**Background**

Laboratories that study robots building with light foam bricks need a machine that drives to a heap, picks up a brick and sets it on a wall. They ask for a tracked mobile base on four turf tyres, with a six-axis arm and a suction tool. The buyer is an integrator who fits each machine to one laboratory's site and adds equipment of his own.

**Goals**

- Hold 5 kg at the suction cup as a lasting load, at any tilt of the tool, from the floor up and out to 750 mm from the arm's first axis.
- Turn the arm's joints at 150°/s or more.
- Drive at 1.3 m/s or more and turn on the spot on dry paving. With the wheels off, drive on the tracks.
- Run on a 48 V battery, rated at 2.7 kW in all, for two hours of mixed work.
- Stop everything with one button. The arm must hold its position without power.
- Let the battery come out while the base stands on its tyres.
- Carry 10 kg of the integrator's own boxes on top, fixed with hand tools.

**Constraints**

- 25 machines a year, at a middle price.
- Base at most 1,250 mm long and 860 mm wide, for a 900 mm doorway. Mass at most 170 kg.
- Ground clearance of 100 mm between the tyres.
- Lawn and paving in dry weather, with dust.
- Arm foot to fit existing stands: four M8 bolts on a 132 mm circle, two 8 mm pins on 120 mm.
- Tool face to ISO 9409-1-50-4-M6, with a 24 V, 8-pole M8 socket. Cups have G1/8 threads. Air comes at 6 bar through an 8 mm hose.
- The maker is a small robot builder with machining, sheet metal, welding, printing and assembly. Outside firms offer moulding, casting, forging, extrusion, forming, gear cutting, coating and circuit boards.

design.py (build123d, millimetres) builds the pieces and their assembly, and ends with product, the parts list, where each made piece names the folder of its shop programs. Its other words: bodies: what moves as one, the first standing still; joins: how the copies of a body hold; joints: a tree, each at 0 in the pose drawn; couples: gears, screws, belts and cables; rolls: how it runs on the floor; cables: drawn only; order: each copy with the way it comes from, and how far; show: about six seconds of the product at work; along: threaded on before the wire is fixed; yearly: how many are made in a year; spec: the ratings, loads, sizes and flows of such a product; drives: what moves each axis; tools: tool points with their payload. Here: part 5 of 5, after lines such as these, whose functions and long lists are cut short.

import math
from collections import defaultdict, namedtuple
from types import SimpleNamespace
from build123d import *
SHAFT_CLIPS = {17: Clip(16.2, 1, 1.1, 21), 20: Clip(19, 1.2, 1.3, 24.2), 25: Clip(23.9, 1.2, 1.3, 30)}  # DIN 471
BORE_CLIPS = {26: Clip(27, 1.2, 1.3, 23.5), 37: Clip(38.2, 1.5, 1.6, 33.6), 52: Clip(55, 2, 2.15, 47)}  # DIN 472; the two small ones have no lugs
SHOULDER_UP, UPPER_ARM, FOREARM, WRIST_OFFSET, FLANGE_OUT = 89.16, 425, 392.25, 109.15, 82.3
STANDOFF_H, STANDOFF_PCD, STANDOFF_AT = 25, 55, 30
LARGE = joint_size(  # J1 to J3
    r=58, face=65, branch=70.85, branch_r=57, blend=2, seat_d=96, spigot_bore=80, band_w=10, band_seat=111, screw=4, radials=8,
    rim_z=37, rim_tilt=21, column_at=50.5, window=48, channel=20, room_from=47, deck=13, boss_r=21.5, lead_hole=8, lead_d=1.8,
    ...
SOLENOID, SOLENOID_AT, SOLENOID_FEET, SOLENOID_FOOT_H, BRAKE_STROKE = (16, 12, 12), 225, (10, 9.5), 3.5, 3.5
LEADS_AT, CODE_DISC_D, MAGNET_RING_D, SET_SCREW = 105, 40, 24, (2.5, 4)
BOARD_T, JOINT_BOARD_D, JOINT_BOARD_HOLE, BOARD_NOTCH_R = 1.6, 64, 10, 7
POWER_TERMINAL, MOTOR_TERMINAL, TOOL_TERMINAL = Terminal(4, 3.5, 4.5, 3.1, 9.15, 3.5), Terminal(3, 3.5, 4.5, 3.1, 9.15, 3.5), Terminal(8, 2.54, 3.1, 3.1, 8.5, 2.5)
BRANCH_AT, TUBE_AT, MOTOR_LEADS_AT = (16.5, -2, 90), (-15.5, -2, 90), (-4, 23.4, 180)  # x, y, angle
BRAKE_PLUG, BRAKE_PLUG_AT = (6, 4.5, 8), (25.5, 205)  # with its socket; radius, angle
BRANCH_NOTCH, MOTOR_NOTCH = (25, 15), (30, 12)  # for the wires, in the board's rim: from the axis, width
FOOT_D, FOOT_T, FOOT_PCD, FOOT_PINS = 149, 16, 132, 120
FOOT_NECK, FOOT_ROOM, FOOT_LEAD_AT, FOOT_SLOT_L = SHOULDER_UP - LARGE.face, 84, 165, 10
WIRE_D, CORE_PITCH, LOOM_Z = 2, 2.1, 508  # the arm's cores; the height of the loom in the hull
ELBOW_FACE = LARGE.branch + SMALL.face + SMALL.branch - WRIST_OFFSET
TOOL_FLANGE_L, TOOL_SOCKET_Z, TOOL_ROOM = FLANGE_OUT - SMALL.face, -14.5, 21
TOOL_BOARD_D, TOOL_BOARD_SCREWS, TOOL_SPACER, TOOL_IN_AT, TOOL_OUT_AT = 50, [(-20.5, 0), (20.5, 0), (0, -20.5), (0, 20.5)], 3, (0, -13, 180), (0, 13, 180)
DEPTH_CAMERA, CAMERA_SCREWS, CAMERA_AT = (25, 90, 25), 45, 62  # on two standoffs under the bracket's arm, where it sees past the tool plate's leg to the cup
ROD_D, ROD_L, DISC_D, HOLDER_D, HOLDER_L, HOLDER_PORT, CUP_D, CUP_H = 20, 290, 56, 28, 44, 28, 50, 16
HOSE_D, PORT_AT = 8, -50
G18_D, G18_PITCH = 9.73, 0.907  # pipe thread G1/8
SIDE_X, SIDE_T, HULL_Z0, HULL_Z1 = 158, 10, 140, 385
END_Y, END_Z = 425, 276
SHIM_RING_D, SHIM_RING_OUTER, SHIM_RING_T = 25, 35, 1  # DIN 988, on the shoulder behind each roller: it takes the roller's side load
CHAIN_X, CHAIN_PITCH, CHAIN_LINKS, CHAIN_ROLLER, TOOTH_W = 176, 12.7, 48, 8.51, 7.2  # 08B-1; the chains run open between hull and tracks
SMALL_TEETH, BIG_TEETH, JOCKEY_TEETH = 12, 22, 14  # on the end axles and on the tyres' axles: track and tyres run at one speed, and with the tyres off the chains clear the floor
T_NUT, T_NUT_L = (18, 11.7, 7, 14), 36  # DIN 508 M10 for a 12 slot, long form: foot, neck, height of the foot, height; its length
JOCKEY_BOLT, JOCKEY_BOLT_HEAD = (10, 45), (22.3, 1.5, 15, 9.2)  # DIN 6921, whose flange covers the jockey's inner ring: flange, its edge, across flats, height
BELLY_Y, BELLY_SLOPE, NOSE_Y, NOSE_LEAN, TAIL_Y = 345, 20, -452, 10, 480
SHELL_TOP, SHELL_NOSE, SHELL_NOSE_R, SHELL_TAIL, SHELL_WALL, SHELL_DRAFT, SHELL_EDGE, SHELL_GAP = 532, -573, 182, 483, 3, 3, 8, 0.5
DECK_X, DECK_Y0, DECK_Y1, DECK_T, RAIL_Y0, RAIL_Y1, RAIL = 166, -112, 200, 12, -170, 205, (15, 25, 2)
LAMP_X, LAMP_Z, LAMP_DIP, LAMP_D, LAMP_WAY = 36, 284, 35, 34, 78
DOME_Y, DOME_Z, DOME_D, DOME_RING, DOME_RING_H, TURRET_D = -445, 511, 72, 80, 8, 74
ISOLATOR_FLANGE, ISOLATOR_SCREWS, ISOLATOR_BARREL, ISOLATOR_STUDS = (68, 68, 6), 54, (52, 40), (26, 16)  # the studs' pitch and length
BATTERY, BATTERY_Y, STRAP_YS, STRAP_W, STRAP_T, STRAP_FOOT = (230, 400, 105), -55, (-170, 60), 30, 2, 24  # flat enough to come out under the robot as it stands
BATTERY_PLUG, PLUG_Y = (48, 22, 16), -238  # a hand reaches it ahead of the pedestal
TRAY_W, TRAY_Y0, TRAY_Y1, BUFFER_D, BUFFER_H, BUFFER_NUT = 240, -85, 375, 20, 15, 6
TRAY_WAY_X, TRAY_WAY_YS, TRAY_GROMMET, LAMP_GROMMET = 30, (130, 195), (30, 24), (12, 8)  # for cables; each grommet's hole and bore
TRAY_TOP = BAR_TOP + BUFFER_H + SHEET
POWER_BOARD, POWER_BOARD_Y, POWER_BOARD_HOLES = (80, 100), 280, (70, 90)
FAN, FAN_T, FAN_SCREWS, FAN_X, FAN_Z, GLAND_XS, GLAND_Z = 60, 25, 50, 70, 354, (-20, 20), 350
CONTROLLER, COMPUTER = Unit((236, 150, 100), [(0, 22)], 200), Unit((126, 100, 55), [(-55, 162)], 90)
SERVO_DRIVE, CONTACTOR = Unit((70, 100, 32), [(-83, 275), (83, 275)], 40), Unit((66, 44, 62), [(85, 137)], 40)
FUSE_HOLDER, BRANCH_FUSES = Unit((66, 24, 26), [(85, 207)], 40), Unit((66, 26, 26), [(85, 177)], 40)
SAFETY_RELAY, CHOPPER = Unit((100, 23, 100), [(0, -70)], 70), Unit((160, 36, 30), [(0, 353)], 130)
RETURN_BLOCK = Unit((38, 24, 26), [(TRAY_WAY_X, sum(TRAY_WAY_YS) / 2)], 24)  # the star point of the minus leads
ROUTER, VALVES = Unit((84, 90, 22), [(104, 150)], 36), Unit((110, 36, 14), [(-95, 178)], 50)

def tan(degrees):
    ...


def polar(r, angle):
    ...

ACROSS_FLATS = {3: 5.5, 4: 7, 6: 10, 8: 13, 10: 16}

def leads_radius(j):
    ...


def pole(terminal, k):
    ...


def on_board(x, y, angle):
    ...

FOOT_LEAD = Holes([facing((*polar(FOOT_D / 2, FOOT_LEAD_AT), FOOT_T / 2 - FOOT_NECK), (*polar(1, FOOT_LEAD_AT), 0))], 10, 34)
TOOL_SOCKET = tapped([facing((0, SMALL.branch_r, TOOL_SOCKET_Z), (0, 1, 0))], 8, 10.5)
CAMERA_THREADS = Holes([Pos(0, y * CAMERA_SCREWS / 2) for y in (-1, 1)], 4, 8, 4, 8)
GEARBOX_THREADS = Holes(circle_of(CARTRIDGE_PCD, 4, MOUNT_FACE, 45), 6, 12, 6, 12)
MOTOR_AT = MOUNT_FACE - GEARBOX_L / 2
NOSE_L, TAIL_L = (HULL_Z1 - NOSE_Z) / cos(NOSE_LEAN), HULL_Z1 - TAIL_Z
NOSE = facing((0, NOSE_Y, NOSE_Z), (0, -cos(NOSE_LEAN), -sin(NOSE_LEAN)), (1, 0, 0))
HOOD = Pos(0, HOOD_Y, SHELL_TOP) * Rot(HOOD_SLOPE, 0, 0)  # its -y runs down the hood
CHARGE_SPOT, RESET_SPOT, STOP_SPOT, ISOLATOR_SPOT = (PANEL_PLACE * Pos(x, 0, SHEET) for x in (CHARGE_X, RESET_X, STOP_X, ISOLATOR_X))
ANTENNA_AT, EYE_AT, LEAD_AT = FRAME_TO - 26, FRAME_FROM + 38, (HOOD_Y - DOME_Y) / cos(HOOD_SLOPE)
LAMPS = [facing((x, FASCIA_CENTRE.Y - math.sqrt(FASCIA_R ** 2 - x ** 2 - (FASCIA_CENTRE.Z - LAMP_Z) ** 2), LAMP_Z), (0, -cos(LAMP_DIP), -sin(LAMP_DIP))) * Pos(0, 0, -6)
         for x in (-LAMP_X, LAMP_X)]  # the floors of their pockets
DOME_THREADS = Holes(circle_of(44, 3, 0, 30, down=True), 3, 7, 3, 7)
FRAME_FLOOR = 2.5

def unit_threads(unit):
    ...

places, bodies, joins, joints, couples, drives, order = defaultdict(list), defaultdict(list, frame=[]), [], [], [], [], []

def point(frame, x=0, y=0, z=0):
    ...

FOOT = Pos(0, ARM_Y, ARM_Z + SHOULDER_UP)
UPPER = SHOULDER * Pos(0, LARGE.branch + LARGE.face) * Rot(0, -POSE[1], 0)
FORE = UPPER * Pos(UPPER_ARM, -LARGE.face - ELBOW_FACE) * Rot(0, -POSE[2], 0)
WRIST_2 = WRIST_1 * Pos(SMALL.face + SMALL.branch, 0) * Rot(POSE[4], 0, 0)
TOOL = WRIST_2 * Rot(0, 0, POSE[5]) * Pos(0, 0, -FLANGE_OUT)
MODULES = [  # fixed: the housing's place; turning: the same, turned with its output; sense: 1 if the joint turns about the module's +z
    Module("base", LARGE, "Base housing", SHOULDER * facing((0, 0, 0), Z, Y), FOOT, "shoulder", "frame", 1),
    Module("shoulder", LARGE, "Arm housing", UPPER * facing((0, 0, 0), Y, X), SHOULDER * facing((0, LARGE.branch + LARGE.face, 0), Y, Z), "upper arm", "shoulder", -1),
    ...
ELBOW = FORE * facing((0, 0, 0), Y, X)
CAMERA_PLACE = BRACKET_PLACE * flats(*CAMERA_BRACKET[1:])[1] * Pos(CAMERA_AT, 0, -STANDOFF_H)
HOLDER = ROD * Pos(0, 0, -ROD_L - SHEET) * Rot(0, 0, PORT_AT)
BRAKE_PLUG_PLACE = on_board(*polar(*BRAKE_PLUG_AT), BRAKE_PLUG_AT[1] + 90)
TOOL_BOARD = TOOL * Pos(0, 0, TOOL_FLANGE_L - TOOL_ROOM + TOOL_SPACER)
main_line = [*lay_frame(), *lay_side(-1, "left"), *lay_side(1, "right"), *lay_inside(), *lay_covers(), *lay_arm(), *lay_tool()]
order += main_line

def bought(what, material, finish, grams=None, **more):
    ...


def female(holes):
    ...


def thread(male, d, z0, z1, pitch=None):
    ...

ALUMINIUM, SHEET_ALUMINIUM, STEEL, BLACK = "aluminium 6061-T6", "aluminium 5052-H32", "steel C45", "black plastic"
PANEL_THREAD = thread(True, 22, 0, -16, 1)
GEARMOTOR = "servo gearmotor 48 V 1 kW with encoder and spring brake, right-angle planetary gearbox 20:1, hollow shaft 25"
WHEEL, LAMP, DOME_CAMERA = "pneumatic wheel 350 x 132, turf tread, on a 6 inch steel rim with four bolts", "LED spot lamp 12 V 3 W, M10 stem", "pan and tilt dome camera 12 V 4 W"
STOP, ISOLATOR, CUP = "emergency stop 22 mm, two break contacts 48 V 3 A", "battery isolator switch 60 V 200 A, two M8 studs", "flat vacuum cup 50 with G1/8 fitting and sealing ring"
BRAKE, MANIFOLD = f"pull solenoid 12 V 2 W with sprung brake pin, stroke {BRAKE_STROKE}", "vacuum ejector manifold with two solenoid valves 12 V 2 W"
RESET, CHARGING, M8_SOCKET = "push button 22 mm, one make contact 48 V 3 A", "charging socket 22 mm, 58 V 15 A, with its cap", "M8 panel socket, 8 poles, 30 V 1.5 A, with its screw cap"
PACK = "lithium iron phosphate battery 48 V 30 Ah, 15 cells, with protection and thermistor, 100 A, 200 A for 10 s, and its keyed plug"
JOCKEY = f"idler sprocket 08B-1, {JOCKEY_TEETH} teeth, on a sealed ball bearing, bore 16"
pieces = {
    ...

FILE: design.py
    "Tool socket": bought(M8_SOCKET, "brass C360", "nickel", 4, threads=thread(True, 8, 0, -7) + thread(True, 8, 9, 3, 1)),
    "Tool socket cap": bought(M8_SOCKET, "PA6", BLACK, 0.5, threads=thread(False, 8, 3.5, 9, 1)),
    "Depth camera": bought("stereo depth camera, USB 5 V 3.5 W", ALUMINIUM, "#8c9094 paint", 75, threads=female(CAMERA_THREADS)),
    "Cup fitting": bought(CUP, ALUMINIUM, "aluminium", 6, threads=thread(True, G18_D, 7, 0)), "Suction cup": bought(CUP, "silicone", "#b9c832 rubber", 9),
    "Hose fitting": bought("push-in fitting 1/8 for 8 mm hose, thread coated with sealant", "brass C360", "nickel", 12, threads=thread(True, G18_D, 0, -6)),
    "Upper arm tie": bought("cable tie 4.8 x 300", "PA6", "#d5d5d0 plastic", 2, flexible=True), "Forearm tie": bought("cable tie 4.8 x 280", "PA6", "#d5d5d0 plastic", 2, flexible=True),
    "Cable saddle": bought("saddle clip 12 mm, two holes", "steel DC01", "zinc steel", 14),
    "Gearmotor case": bought(GEARMOTOR, ALUMINIUM, "black paint", 6900, threads=female(GEARBOX_THREADS)), "Gearmotor output": bought(GEARMOTOR, STEEL, "steel", 500),
    "Track": bought("endless rubber track 54 wide, 70 cleats and drive lugs", "rubber NR", "black rubber", 2300, flexible=True),
    "Chain": bought(f"roller chain 08B-1, {CHAIN_LINKS} pitches", STEEL, "steel", 420, flexible=True), "Small sprocket": bought(f"sprocket 08B-1, {SMALL_TEETH} teeth, recessed hub, bore 25 with keyway", STEEL, "steel", 180),
    "Jockey sprocket": bought(JOCKEY, STEEL, "zinc steel", 125), "Jockey ring": bought(JOCKEY, "bearing steel 100Cr6", "steel", 35),
    "Flange bolt M10x45": bought("hex flange bolt M{} x {}, class 10.9, DIN 6921".format(*JOCKEY_BOLT), "bolt steel 23MnB4", "zinc steel", 40, threads=thread(True, JOCKEY_BOLT[0], 0, -JOCKEY_BOLT[1])),
    "T-nut M10": bought(f"T-slot nut DIN 508 M10 x 12, long form {T_NUT_L}, class 10", STEEL, "blackened steel", 50, threads=thread(False, 10, T_NUT[3] - T_NUT[2], -T_NUT[2])),
    "Tyre": bought(WHEEL, "rubber NR", "#2b2a28 rubber", 2300), "Rim": bought(WHEEL, "steel DC01", "#9a9da0 paint", 1300),
    "Roller shim": bought(f"shim ring {SHIM_RING_D} x {SHIM_RING_OUTER} x {SHIM_RING_T}, steel, DIN 988", "steel strip, cold rolled", "steel", 3.7),
    "Roller bush": bought("sintered bronze bush 25 x 30 x 50", "sintered bronze", "bronze", 72), "Shaft seal": bought("shaft seal 32 x 42 x 7", "rubber NBR", "black rubber", 8),
    **{f"Bore circlip {d}": bought(f"internal circlip {d} x {BORE_CLIPS[d].thick}", "spring steel", "blackened steel", grams, flexible=True) for d, grams in ((26, 1.2), (37, 3), (52, 8))},
    **{f"Shaft circlip {d}": bought(f"external circlip DIN 471 {d} x {clip.thick}", "spring steel", "blackened steel") for d, clip in SHAFT_CLIPS.items()},
    **{name: bought(f"parallel key DIN 6885 A {name[4:]}", STEEL, "steel", grams) for name, grams in (("Key 8x7x63", 27), ("Key 8x7x56", 24), ("Key 6x6x50", 14))},
    "Battery": bought(PACK, "ABS", BLACK, 15000), "Battery plug": bought(PACK, "PC", "grey plastic", 60),
    "Battery pad": bought("self-adhesive foam strip 30 x 10, 180 long", "foam", "black rubber", 8),
    "Rubber buffer": bought("rubber buffer 20 x 15 on steel plates, M6 stud 10 mm and tapped hole", "rubber NR", "black rubber", 14, threads=thread(True, 6, 0, -10) + thread(False, 6, BUFFER_H, BUFFER_H - BUFFER_NUT)),
    **{name: bought(what, material, finish, grams, threads=female(unit_threads(unit))) for name, unit, what, material, finish, grams in (
        ("Arm controller", CONTROLLER, "arm controller 600 W with separate logic input, safety inputs, regulated 48 V output and brake chopper", ALUMINIUM, "black paint", 3800),
        ("Computer", COMPUTER, "fanless computer 18 to 60 V, 35 W, with CAN, USB and powered Ethernet", ALUMINIUM, "black paint", 900),
        ("Contactor", CONTACTOR, "DC contactor 48 V 200 A with mirror contact, coil 48 V 6 W, brass inserts", "PA6", BLACK, 430),
        ("Safety relay", SAFETY_RELAY, "safety relay 12 V 2.5 W, two channels, monitored reset, feedback loop, three contacts 6 A, on a foot with brass inserts", "PA6", "yellow plastic", 220),
        ("Brake chopper", CHOPPER, "brake chopper with its resistor, 56 V, 50 W, 2 kW for 1 s", ALUMINIUM, "aluminium", 330),
        ("Fuse holder", FUSE_HOLDER, "fuse holder with strip fuse 58 V 100 A, brass inserts", "PA6", BLACK, 70),
        ("Branch fuses", BRANCH_FUSES, "fuse block with three blade fuses 58 V, 15 A, 15 A and 5 A, brass inserts", "PA6", BLACK, 60),
        ("Return block", RETURN_BLOCK, "insulated junction block 58 V 150 A with two linked M6 studs, brass inserts", "PA6", BLACK, 50),
        ("Router", ROUTER, "wireless router 12 V 6 W", "ABS", "#c9ccce plastic", 150), ("Vacuum manifold", VALVES, MANIFOLD, ALUMINIUM, "aluminium", 140))},
    "Servo drive": bought("servo drive 48 V 25 A, 60 A peak, with separate logic input, safe torque off and brake output", ALUMINIUM, "aluminium", 300),
    "Vacuum valve": bought(MANIFOLD, "PA6", BLACK, 30), "Fan": bought("axial fan 60 x 60 x 25 with ribbed corners, 12 V 2 W, 38 m3/h", "PBT-GF30", BLACK, 60),
    **{name: bought(f"push-in grommet, hole {hole}, bore {bore}, for a 3 mm panel", "rubber EPDM", "black rubber", grams, flexible=True)
       for name, (hole, bore), grams in (("Lamp grommet", LAMP_GROMMET, 1), ("Tray grommet", TRAY_GROMMET, 4))},
    "Cable gland": bought("nylon cable gland M16 with dome nut, for a 7 mm cable", "PA6", BLACK, 6.4, threads=thread(True, 16, 0, -8, 1.5)), "Gland nut": bought("locknut M16 x 1.5, nylon", "PA6", BLACK, 1.3, threads=thread(False, 16, 0, 5, 1.5)),
    "Cord grip": bought("rubber strain relief sleeve for a 10 hole, cable 7", "rubber EPDM", "grey rubber", 1.2),
    "Lamp body": bought(LAMP, ALUMINIUM, "aluminium", 18, threads=thread(True, 10, 0, -14)), "Lamp lens": bought(LAMP, "PC", "clear", 3),
    "Dome camera base": bought(DOME_CAMERA, "ABS", "#d9dbdd plastic", 120, threads=female(DOME_THREADS)), "Dome camera glass": bought(DOME_CAMERA, "PC", "clear", 22),
    "Dome camera head": bought(DOME_CAMERA, "ABS", BLACK, 70),
    "Nose camera": bought("driving camera, USB 5 V 1 W, self-adhesive", "ABS", BLACK, 20),
    "Antenna": bought("GNSS patch antenna 3.3 V, self-adhesive", "ABS", "white plastic", 15),
    "Stop switch": bought(STOP, "PA6", "yellow plastic", 45, threads=PANEL_THREAD), "Stop button": bought(STOP, "PA6", "red plastic", 15),
    "Reset switch": bought(RESET, "PA6", BLACK, 30, threads=PANEL_THREAD), "Reset button": bought(RESET, "PA6", "blue plastic", 2),
    "Isolator": bought(ISOLATOR, "PA6", BLACK, 240), "Isolator knob": bought(ISOLATOR, "PA6", "red plastic", 15),
    "Charge socket": bought(CHARGING, "PA6", BLACK, 30, threads=PANEL_THREAD), "Charge cap": bought(CHARGING, "TPE", BLACK, 2),
    "Headed insert": bought("knurled brass insert M4 with a head, for pressing into plastics", "brass C360", "brass", 1.5, threads=thread(False, 4, SHELL_WALL - 0.5, -3)),
    "Panel nut": bought("panel nut M22 x 1", "PA6", BLACK, 2, threads=thread(False, 22, 0, 5, 1))}


# ---------------------------------------------------------------- cables and hoses
def on(body, frame, *spots):
    return [(body, Vector(point(frame, *spot))) for spot in spots]


def fixed(*spots):
    return on("frame", Pos(), *spots)


def cable(d, finish, stops):
    return {"d": d, "finish": finish, "through": [[body, [round(v, 2) for v in at], [round(v, 4) for v in along.normalized()]] for body, at, along in stops]}


def laid(d, finish, corners):
    """Straight runs from corner to corner, with bends of up to six diameters' radius."""
    legs = [b - a for (_, a), (_, b) in zip(corners, corners[1:])]
    needs = [0, *(6 * d * tan(a.get_angle(b) / 2) for a, b in zip(legs, legs[1:])), 0]
    shares = [min(1, 0.98 * leg.length / (a + b + 0.001)) for leg, a, b in zip(legs, needs, needs[1:])]
    stops = [(*corners[0], legs[0])]
    for k, (body, at) in enumerate(corners[1:-1], 1):
        cut, before, after = needs[k] * min(shares[k - 1:k + 1]), legs[k - 1].normalized(), legs[k].normalized()
        if (at - before * cut - stops[-1][1]).length > d / 2:
            stops.append((body, at - before * cut * (cut >= d / 4), before))
        if before.get_angle(after) > 50:
            stops.append((body, at + (after - before).normalized() * cut * tan(before.get_angle(after) / 4), before + after))
        if cut >= d / 4:
            stops.append((body, at + after * cut, after))
    if (corners[-1][1] - stops[-1][1]).length < d / 2:
        stops.pop()
    return cable(d, finish, [*stops, (*corners[-1], legs[-1])])


def hung(d, finish, spots):
    """One smooth curve through all its points."""
    legs = [b - a for (_, a), (_, b) in zip(spots, spots[1:])]
    ways = [legs[0], *(a.normalized() * b.length + b.normalized() * a.length for a, b in zip(legs, legs[1:])), legs[-1]]
    return cable(d, finish, [(*spot, along) for spot, along in zip(spots, ways)])


def core_end(body, board, at, side):
    """Where a core enters a power terminal: plus at its first pole, the bus pair at the middle ones, minus at the last."""
    return on(body, board * on_board(*at), (side * pole(POWER_TERMINAL, 3), -POWER_TERMINAL.front, POWER_TERMINAL.entry))


def from_tube(m, side):
    """From a terminal on top of a joint's board, down its cable tube."""
    board, y, high = m.fixed * Pos(0, 0, m.size.board), side * CORE_PITCH, BOARD_T + POWER_TERMINAL.entry
    return core_end(m.housing_body, board, TUBE_AT, side) + on(m.housing_body, board, (0, y, high), (0, y, high - 9))


def from_branch(m, side):
    """From the other terminal, down through the board's notch and out through the branch."""
    j, y, x, over_board = m.size, side * CORE_PITCH, BRANCH_NOTCH[0] + 4, BRANCH_AT[1] + side * pole(POWER_TERMINAL, 3)
    return (core_end(m.housing_body, m.fixed * Pos(0, 0, j.board), BRANCH_AT, side)
            + on(m.housing_body, m.fixed, (x, over_board, j.board + BOARD_T + POWER_TERMINAL.entry), (x, over_board, j.floor + 10), (j.room_from + 5, y, j.floor + 3),
                 (j.room_from + 10, y, 0), (j.branch + 4, y, 0)))


def arm_wires(finish, side):
    """One core, from the foot from board to board to the tool board."""
    # The grey core is a twisted pair, and all three lie in a braided sleeve that keeps them off the metal
    base, shoulder, elbow, wrist_1, wrist_2, wrist_3 = MODULES
    y, lead = side * CORE_PITCH, FOOT * Pos(0, 0, -LARGE.face) * Rot(0, 0, FOOT_LEAD_AT) * Pos(0, 0, FOOT_T / 2 - FOOT_NECK)
    runs = [from_tube(base, side) + on("frame", lead, (0, y, 16), (0, y, 0), (FOOT_ROOM / 2, y, 0)),
            from_tube(shoulder, side) + on("upper arm", shoulder.fixed, (y, 0, -15)) + from_branch(base, side)[::-1],
            from_branch(shoulder, side) + on("upper arm", UPPER, (UPPER_ARM / 2, y, 0)) + from_branch(elbow, side)[::-1],
            from_tube(elbow, side) + on("forearm", ELBOW, (0, -y, ELBOW_FACE), (0, -y, 0)) + from_branch(wrist_1, side)[::-1],
            from_tube(wrist_1, side) + from_branch(wrist_2, side)[::-1], from_tube(wrist_2, side) + from_branch(wrist_3, side)[::-1],
            from_tube(wrist_3, side) + on("tool", TOOL_BOARD, (-y, 0, TOOL_ROOM), (-y, 0, BOARD_T + POWER_TERMINAL.entry)) + core_end("tool", TOOL_BOARD, TOOL_IN_AT, side)]
    return [laid(WIRE_D, finish, run) for run in runs]


def joint_leads(m):
    """The motor's three phases, up through the board's notch; the brake's two leads, round its rim."""
    j, body, d = m.size, m.housing_body, m.size.lead_d
    hole, coil, board = m.fixed * Rot(0, 0, LEADS_AT) * Pos(leads_radius(j), 0), j.stack + j.stack_h + j.winding, m.fixed * Pos(0, 0, j.board)
    terminal, out = board * on_board(*MOTOR_LEADS_AT), -MOTOR_TERMINAL.front - 3.2 * d
    motor = [laid(d, finish, on(body, terminal, (x, -MOTOR_TERMINAL.front, MOTOR_TERMINAL.entry), (x, out, MOTOR_TERMINAL.entry), (x, out, -15))
                  + on(body, hole, (0, (k - 1) * (d + 0.1), j.floor + 4), (0, (k - 1) * (d + 0.1), coil)))
             for k, finish in enumerate((BLACK_LEAD, GREY_LEAD, WHITE_LEAD)) for x in [pole(MOTOR_TERMINAL, k)]]
    top, rim = BRAKE_PLUG[2], BRAKE_PLUG_AT[0] - JOINT_BOARD_D / 2 - 1.6
    brake = [laid(1.2, finish, on(body, board * BRAKE_PLUG_PLACE, (x, 0, top), (x, 0, top + 4), (x, rim, top + 4), (x, rim, -7))
                  + on(body, m.fixed * Rot(0, 0, SOLENOID_AT), (28, x, j.deck + SOLENOID[2] + 3.5), (28, x, j.deck + SOLENOID[2] - 0.5))) for x, finish in ((-1, RED_LEAD), (1, BLACK_LEAD))]
    return [*motor, *brake]


def lid(unit, x, y, k=0):
    """A terminal on top of a box on the tray."""
    return unit.at[k][0] + x, unit.at[k][1] + y, TRAY_TOP + unit.size[2]


def plug(x, y):
    return x, POWER_BOARD_Y + y, TRAY_TOP + STANDOFF_H + BOARD_T


def rising(terminal, z):
    return fixed(terminal, (*terminal[:2], z))


def over(d, finish, a, b, z):
    return laid(d, finish, rising(a, z) + rising(b, z)[::-1])


def from_switch(spot, x, deep):
    return on("frame", spot, (x, -math.sqrt(100 - x ** 2), -deep), (x, -42, -deep - 8))


def from_isolator(side):
    x, deep = side * ISOLATOR_STUDS[0] / 2, ISOLATOR_BARREL[1] + ISOLATOR_STUDS[1] / 2
    return on("frame", ISOLATOR_SPOT, (x, -ACROSS_FLATS[8] / 2, -deep), (x, -50, -deep))


def from_battery(x, finish, way_up, terminal, z):
    """From the plug, back over the battery and up through the tray."""
    return laid(7, finish, rising((x, PLUG_Y, HULL_Z0 + STRAP_T + BATTERY[2] + BATTERY_PLUG[2]), 325) + rising((*way_up, 325), z) + rising(terminal, z)[::-1])


def along_hull(x, terminal, z=LOOM_Z):
    """Past the pedestal and over the arm controller, down to a terminal."""
    return fixed((x, -300, z), (x, 60, z)) + rising(terminal, z)[::-1]


def motor_leads(side, k):
    x, (hole_x, hole_y), top = side * (SIDE_X + MOTOR_AT), (TRAY_WAY_X, TRAY_WAY_YS[1]), END_Z + 40
    return [laid(d, finish, fixed((x, y, top), (x, y, top + 26), (hole_x + side * 5, hole_y + dy, top + 26)) + fixed((hole_x + side * 5, hole_y + dy, z)) + rising(lid(SERVO_DRIVE, *terminal, k), z)[::-1])
            for d, finish, y, dy, z, terminal in ((7, "orange rubber", 285, 5, 462, (0, -10)), (5, "green rubber", 250, -5, 448, (-side * 24, 10)))]


def to_deck(d, x, face, terminal, z):
    """From a box on the deck, over its front edge and down beside the pedestal."""
    side = math.copysign(1, x)
    return laid(d, WHITE_LEAD, fixed((x, face, SHELL_TOP + DECK_T + 8), (x, -40, SHELL_TOP + DECK_T + 8), (x, -100, 572), (x - side * 22, -142, 548), (x - side * 45, -142, z), (x - side * 45, 60, z)) + rising(terminal, z)[::-1])


def tether(x, shift, terminal):
    floor = [(1320, 722), (1120, 703), (962, 758), (830, 840), (674, 893), (460, 884), (200 + 3 * x, 830)]
    return laid(7, WHITE_LEAD, fixed(*[(fx, fy + shift, 3.5) for fx, fy in floor], (x, 620, 3.5), (x, 560, GLAND_Z), (x, 500, GLAND_Z), (x, 470, GLAND_Z), (x, 410, GLAND_Z), (x, 404, 430), (x, 310, 442))
                + fixed((terminal[0], terminal[1] + 50, terminal[2]), terminal))


RED_LEAD, BLACK_LEAD, WHITE_LEAD, GREY_LEAD, BLUE_HOSE = "red rubber", "black rubber", "#e6e3da rubber", "grey rubber", "#2f7fd0 plastic"
COMPUTER_BACK, CONTROLLER_FRONT = COMPUTER.at[0][1] + COMPUTER.size[1] / 2, CONTROLLER.at[0][1] - CONTROLLER.size[1] / 2
ROUTER_FRONT, VALVES_FRONT, VALVES_END = ROUTER.at[0][1] - ROUTER.size[1] / 2, VALVES.at[0][1] - VALVES.size[1] / 2, VALVES.at[0][0] + VALVES.size[0] / 2
PORT_Z, FOOT_HOLE = SHELL_TOP + DECK_T + 7, FOOT * Pos(0, 0, -LARGE.face) * FOOT_LEAD.places[0]
# Rails and what they feed:
#   48 V, 66 A, 136 A peak: battery, its plug, 100 A fuse, isolator, contactor; 16 mm2 up to the contactor, and from the return block back to the battery.
#     From those two, each servo drive has its own pair of 10 mm2 (25 A, 60 A peak); the arm controller returns to the block too. The chopper takes what the drives feed back.
#     Each reaches its motor by the orange cable, and its encoder and brake by the green one. The charge socket joins ahead of the isolator, through 15 A.
#   48 V regulated, 13 A peak: contactor, 15 A fuse, arm controller with its own chopper, white lead, then three cores (plus and minus of 1.5 mm2, bus) from board to board, in 17.5 A terminals.
#     Each joint board has the bridge for its motor (10 A, 15 A peak in a large joint), a 12 V switch for its brake and the inputs of its two read heads. It stores the joint's turn when
#     the rail falls and the brake locks.
#   24 V, 0.6 A: the tool board, behind a 1 A fuse, to the tool socket; switched, with two inputs, two outputs and two analogue inputs.
#   48 V, 3 A: isolator, 5 A fuse, power board, and on to the computer, which feeds the dome camera (44 W with all cameras). One relay on the board charges the drives through a resistor,
#     then the other pulls the contactor in. The logic inputs of both servo drives and of the arm controller hang on the same fuse (0.8 A more), so that the resistor feeds capacitors only.
#   12 V, 2 A of 5: power board to safety relay, router, lamps, fans and vacuum valves; the last three have switches on the board.
#   Stop: both contacts of the stop button go to the safety relay. Its three contacts feed the coils of the board's two relays, the safe torque off inputs of both servo drives, and the arm
#     controller's safety input. It closes again only on the reset button, and only if the contactor's mirror contact shows that this has opened.
#   5 V, 2 A: the computer's USB ports to depth camera, nose camera and antenna. CAN joins computer, servo drives and power board; Ethernet the arm controller and router.
#   Air, 6 bar: the blue hose from the floor to the ejector on the deck; vacuum from there along the arm to the cup. A loose turn of it on the deck, and a bight of the
#     depth camera's lead in the hull, pay out for half a turn of the base either way.
cables = [
    from_battery(12, RED_LEAD, (34, 136), lid(FUSE_HOLDER, -20, 0), 480), from_battery(-12, BLACK_LEAD, (26, 124), lid(RETURN_BLOCK, -5, -2), 468),
    laid(7, RED_LEAD, rising(lid(FUSE_HOLDER, 20, 0), 486) + from_isolator(1)[::-1]), laid(7, RED_LEAD, from_isolator(-1) + fixed((80, 200, 496)) + rising(lid(CONTACTOR, 20, 8), 496)[::-1]),
    over(6, RED_LEAD, lid(CONTACTOR, -20, 8), lid(SERVO_DRIVE, -8, -40, 1), 482), over(6, BLACK_LEAD, lid(RETURN_BLOCK, 8, 7), lid(SERVO_DRIVE, -24, -40, 1), 445),
    over(6, RED_LEAD, lid(CONTACTOR, -25, 3), lid(SERVO_DRIVE, 8, -40), 496), over(6, BLACK_LEAD, lid(RETURN_BLOCK, -13, 7), lid(SERVO_DRIVE, 24, -40), 470),
    *(over(3, RED_LEAD, a, b, z) for a, b, z in ((lid(BRANCH_FUSES, 20, 7), lid(SERVO_DRIVE, 8, -40, 1), 440), (lid(SERVO_DRIVE, 8, -26, 1), lid(SERVO_DRIVE, 8, -26), 478),
                                                 (lid(BRANCH_FUSES, 10, 7), lid(CONTROLLER, 86, 66), LOOM_Z + 6))),
    over(4, RED_LEAD, lid(CONTACTOR, -8, -6), lid(BRANCH_FUSES, 0, -7), 459), over(4, RED_LEAD, lid(BRANCH_FUSES, 0, 7), lid(CONTROLLER, 70, 66), LOOM_Z),
    over(4, RED_LEAD, lid(CONTACTOR, 28, -8), lid(BRANCH_FUSES, 26, -7), 459), over(4, RED_LEAD, lid(FUSE_HOLDER, 8, 0), lid(BRANCH_FUSES, -26, 7), 430), over(4, BLACK_LEAD, lid(RETURN_BLOCK, 3, -7), lid(CONTROLLER, 55, 66), LOOM_Z),
    laid(3, RED_LEAD, rising(lid(BRANCH_FUSES, 26, 7), 440) + fixed((116, 215, 440), (116, 275, 440), (52, 275, 440)) + rising(plug(31, 26), 445)[::-1]), over(3, BLACK_LEAD, lid(SERVO_DRIVE, -24, 30, 1), plug(31, 21), 436),
    laid(4, RED_LEAD, from_switch(CHARGE_SPOT, 4, 24) + rising(lid(BRANCH_FUSES, -26, -7), 501)[::-1]), laid(4, BLACK_LEAD, from_switch(CHARGE_SPOT, -4, 34) + rising(lid(SERVO_DRIVE, -24, -28), 470)[::-1]),
    *(laid(d, GREY_LEAD, from_switch(spot, 0, 26) + fixed((x, 250, LOOM_Z)) + rising(lid(SAFETY_RELAY, x, 5), LOOM_Z)[::-1]) for d, spot, x in ((5, STOP_SPOT, 0), (4, RESET_SPOT, -40))),
    *(over(d, GREY_LEAD, lid(SAFETY_RELAY, x, y), terminal, LOOM_Z) for d, x, y, terminal in (
        (4, 20, 5, plug(33, 8)), (3, 32, 5, lid(CONTACTOR, -26, -14)), (4, 42, 5, lid(SERVO_DRIVE, 30, -34, 1)), (4, -28, 5, lid(SERVO_DRIVE, -8, -34)), (4, -14, -5, lid(CONTROLLER, -14, -66)))),
    over(3, RED_LEAD, plug(35, -28), lid(CONTACTOR, -28, 14), 472), *(over(4, finish, lid(SERVO_DRIVE, x, 36), lid(CHOPPER, x - 60, 0), 432) for x, finish in ((0, RED_LEAD), (10, BLACK_LEAD))),
    laid(3, BLACK_LEAD, on("tool", TOOL_BOARD * on_board(*TOOL_OUT_AT), (0, -TOOL_TERMINAL.front, TOOL_TERMINAL.entry)) + on("tool", TOOL * Pos(0, 0, TOOL_FLANGE_L) * TOOL_SOCKET.places[0], (0, 0, -7))),
    over(3, GREY_LEAD, plug(31, -6), lid(CONTACTOR, 0, -14), 466), over(4, BLACK_LEAD, plug(-33, 30), lid(COMPUTER, 40, 42), 462), over(4, GREY_LEAD, plug(0, -42), lid(COMPUTER, 55, 42), 456),
    over(4, GREY_LEAD, lid(COMPUTER, -50, 42), lid(SERVO_DRIVE, -24, 40), 458), over(4, GREY_LEAD, lid(SERVO_DRIVE, 24, 42), lid(SERVO_DRIVE, -24, 42, 1), 436),
    over(5, GREY_LEAD, lid(COMPUTER, -50, -42), lid(CONTROLLER, -80, 66), LOOM_Z), *motor_leads(-1, 0), *motor_leads(1, 1),
    *(laid(3, BLACK_LEAD, rising(plug(side * 8, 42), 431) + fixed((side * 40, 390, 426), (side * FAN_X, 425, FAN_Z), (side * FAN_X, TAIL_Y - FAN_T, FAN_Z))) for side in (-1, 1)),
    *(laid(3, BLACK_LEAD, on("frame", lamp, (0, 0, -14), (0, 0, -22)) + on("frame", NOSE, (side * LAMP_X, NOSE_L - LAMP_WAY, 7), (side * LAMP_X, NOSE_L - LAMP_WAY, -40))
           + along_hull(side * 62, plug(-33, 10 + side * 2))) for side, lamp in zip((-1, 1), LAMPS)),
    laid(5, BLACK_LEAD, fixed((0, DOME_Y, DOME_Z), (0, DOME_Y, DOME_Z - 32), (0, DOME_Y, DOME_Z - 70)) + along_hull(-52, lid(COMPUTER, 10, -42))),
    *(laid(3, BLACK_LEAD, on("frame", HOOD, (0, -down, FRAME_FLOOR), (0, -down, -6), (0, -down, -30)) + along_hull(x, lid(COMPUTER, dx, -42))) for down, x, dx in ((EYE_AT, -70, -5), (ANTENNA_AT, -76, -20))),
    to_deck(5, 118, ROUTER_FRONT, lid(COMPUTER, 55, -42), LOOM_Z + 6), to_deck(4, 104, ROUTER_FRONT, plug(-33, -10), LOOM_Z), to_deck(4, -110, VALVES_FRONT, plug(-33, -26), LOOM_Z + 8),

    laid(7, WHITE_LEAD, on("frame", FOOT_HOLE, (0, 0, (FOOT_ROOM - FOOT_D) / 2), (0, 0, 0), (0, 0, 36)) + fixed((-104, -140, 440), (-90, CONTROLLER_FRONT, 440))),
    tether(GLAND_XS[0], 9, (-30, COMPUTER_BACK, 428)), tether(GLAND_XS[1], -9, (-4, COMPUTER_BACK, 428)),
    *arm_wires(RED_LEAD, -1), *arm_wires(GREY_LEAD, 0), *arm_wires(BLACK_LEAD, 1), *(lead for m in MODULES for lead in joint_leads(m)),
    hung(3.5, BLACK_LEAD, on("tool", CAMERA_PLACE, (0, DEPTH_CAMERA[1] / 2, -12), (-1, DEPTH_CAMERA[1] / 2 + 10, -11)) + on("tool", TOOL, (82, 76, -68), (30, 66, -2), (-46, 30, 14))
         + on("forearm", FORE, (410, -8, -52), (340, -38, -36), (282, -42, -12), (232, -30, 30), (200, 12, 40), (160, 42, 0), (110, 24, -50), (20, 24, -78))
         + on("upper arm", UPPER, (365, 14, -68), (318, 28, -40), (250, 28, -40), (185, 16, -48)) + fixed((128, -20, 625), (122, -95, 566), (114, -140, 530), (108, -195, 470), (104, -205, 408), (100, -160, 380),
                                                                                         (98, -114, 410), (98, -104, 468), (92, -66, 497), (60, 20, 496), (-10, 96, 492), (-28, 120, 460), lid(COMPUTER, 27, -42))),
    laid(HOSE_D, BLUE_HOSE, fixed((1280, 566, 4), (1065, 620, 4), (808, 662, 4), (600, 664, 4), (400, 730, 4), (268, 570, 290), (228, 480, 425), (196, 300, 480), (176, 240, PORT_Z + 2), (30, 240, PORT_Z + 2),
                                  (10, VALVES.at[0][1], PORT_Z), (VALVES_END, VALVES.at[0][1], PORT_Z))),
    hung(HOSE_D, BLUE_HOSE, fixed((-52, VALVES_FRONT, PORT_Z), (-52, VALVES_FRONT - 20, PORT_Z), *((*polar(52, 180 + 60 * k), PORT_Z + 2.5 * k) for k in range(6)), (-72, 18, 580), (-94, -10, 622))
         + on("upper arm", UPPER, (-66, 30, 12), (-42, 26, 52), (10, 30, 66), (80, 48, 44), (200, 48, 6), (300, 42, -28), (350, 14, -68), (392, -40, -82))
         + on("forearm", FORE, (66, 40, -60), (122, 28, -40), (165, 44, -4), (200, 32, 32), (234, 4, 45), (272, -24, 38), (330, -50, 14), (370, -66, -8), (412, -64, 18), (404, -44, 58), (378, 0, 62), (385, 55, 56))
         + on("wrist 2", WRIST_2, (-50, 42, 34), (8, 53, -12)) + on("tool", TOOL, (54, 16, 26), (68, -28, -2), (82, -50, -50), (90, -50, -110), (84, -52, -170), (62, -60, -250))
         + on("tool", HOLDER * Pos(0, 0, -HOLDER_PORT), (70, 0, 26), (46, 0, 3), (34, 0, 0), (HOLDER_D / 2 + 3, 0, 0)))]

product = {
    "name": "Tracked mobile base with six-axis arm", "yearly": 25, "pieces": pieces, "bodies": bodies, "joins": joins, "joints": joints, "couples": couples, "drives": drives,
    "tools": [{"on": "Suction cup-1", "at": point(HOLDER, z=-HOLDER_L - CUP_H), "payload_kg": 5}],  # the arm's rating; tilted over 10 degrees, the wrists bear it briefly and 2 kg for good
    "rolls": {"along": [0, -1, 0], "wheels": [[f"{side} {end} tyre", f"Tyre-{1 + 2 * k + n}"] for k, side in enumerate(("left", "right")) for n, end in enumerate(("rear", "front"))],
              "driven_by": "left rear tyre"},  # all four tyres are driven, each side by its own motor, and it steers by skidding
    "cables": cables, "order": order,
    "show": [{"move": {"left drive": 145, "right drive": 145, "shoulder": 24, "wrist 1": -24}, "seconds": 1.2},
             {"move": {"base": -65, "wrist 3": -60}, "seconds": 1.1},
             {"move": {"shoulder": -1, "elbow": 6, "wrist 1": -5}, "seconds": 0.8},
             {"move": {"shoulder": 30, "elbow": -12, "wrist 1": -18, "wrist 2": 12}, "seconds": 0.8},
             {"move": {"base": 0, "wrist 2": 0, "wrist 3": 0, "left drive": 0, "right drive": 0}, "seconds": 1.3},
             {"move": {"shoulder": 0, "elbow": 0, "wrist 1": 0}, "seconds": 0.8}],
    "spec": {"grams": 135000,
             "volts": 48, "watts": 2700, "size": [None, None, None],
             "flows": [{"of": "air", "bar": 0.8, "in": point(HOLDER, z=-HOLDER_L - 5), "out": point(HOLDER, HOLDER_D / 2 + 2, 0, -HOLDER_PORT), "bore": 4}],  # from the cup to its hose
             "mates": [["Tool flange-1", "PCD 50"], ["Arm foot-1", "PCD 132"], ["Cup holder-1", "G1/8"]]}}
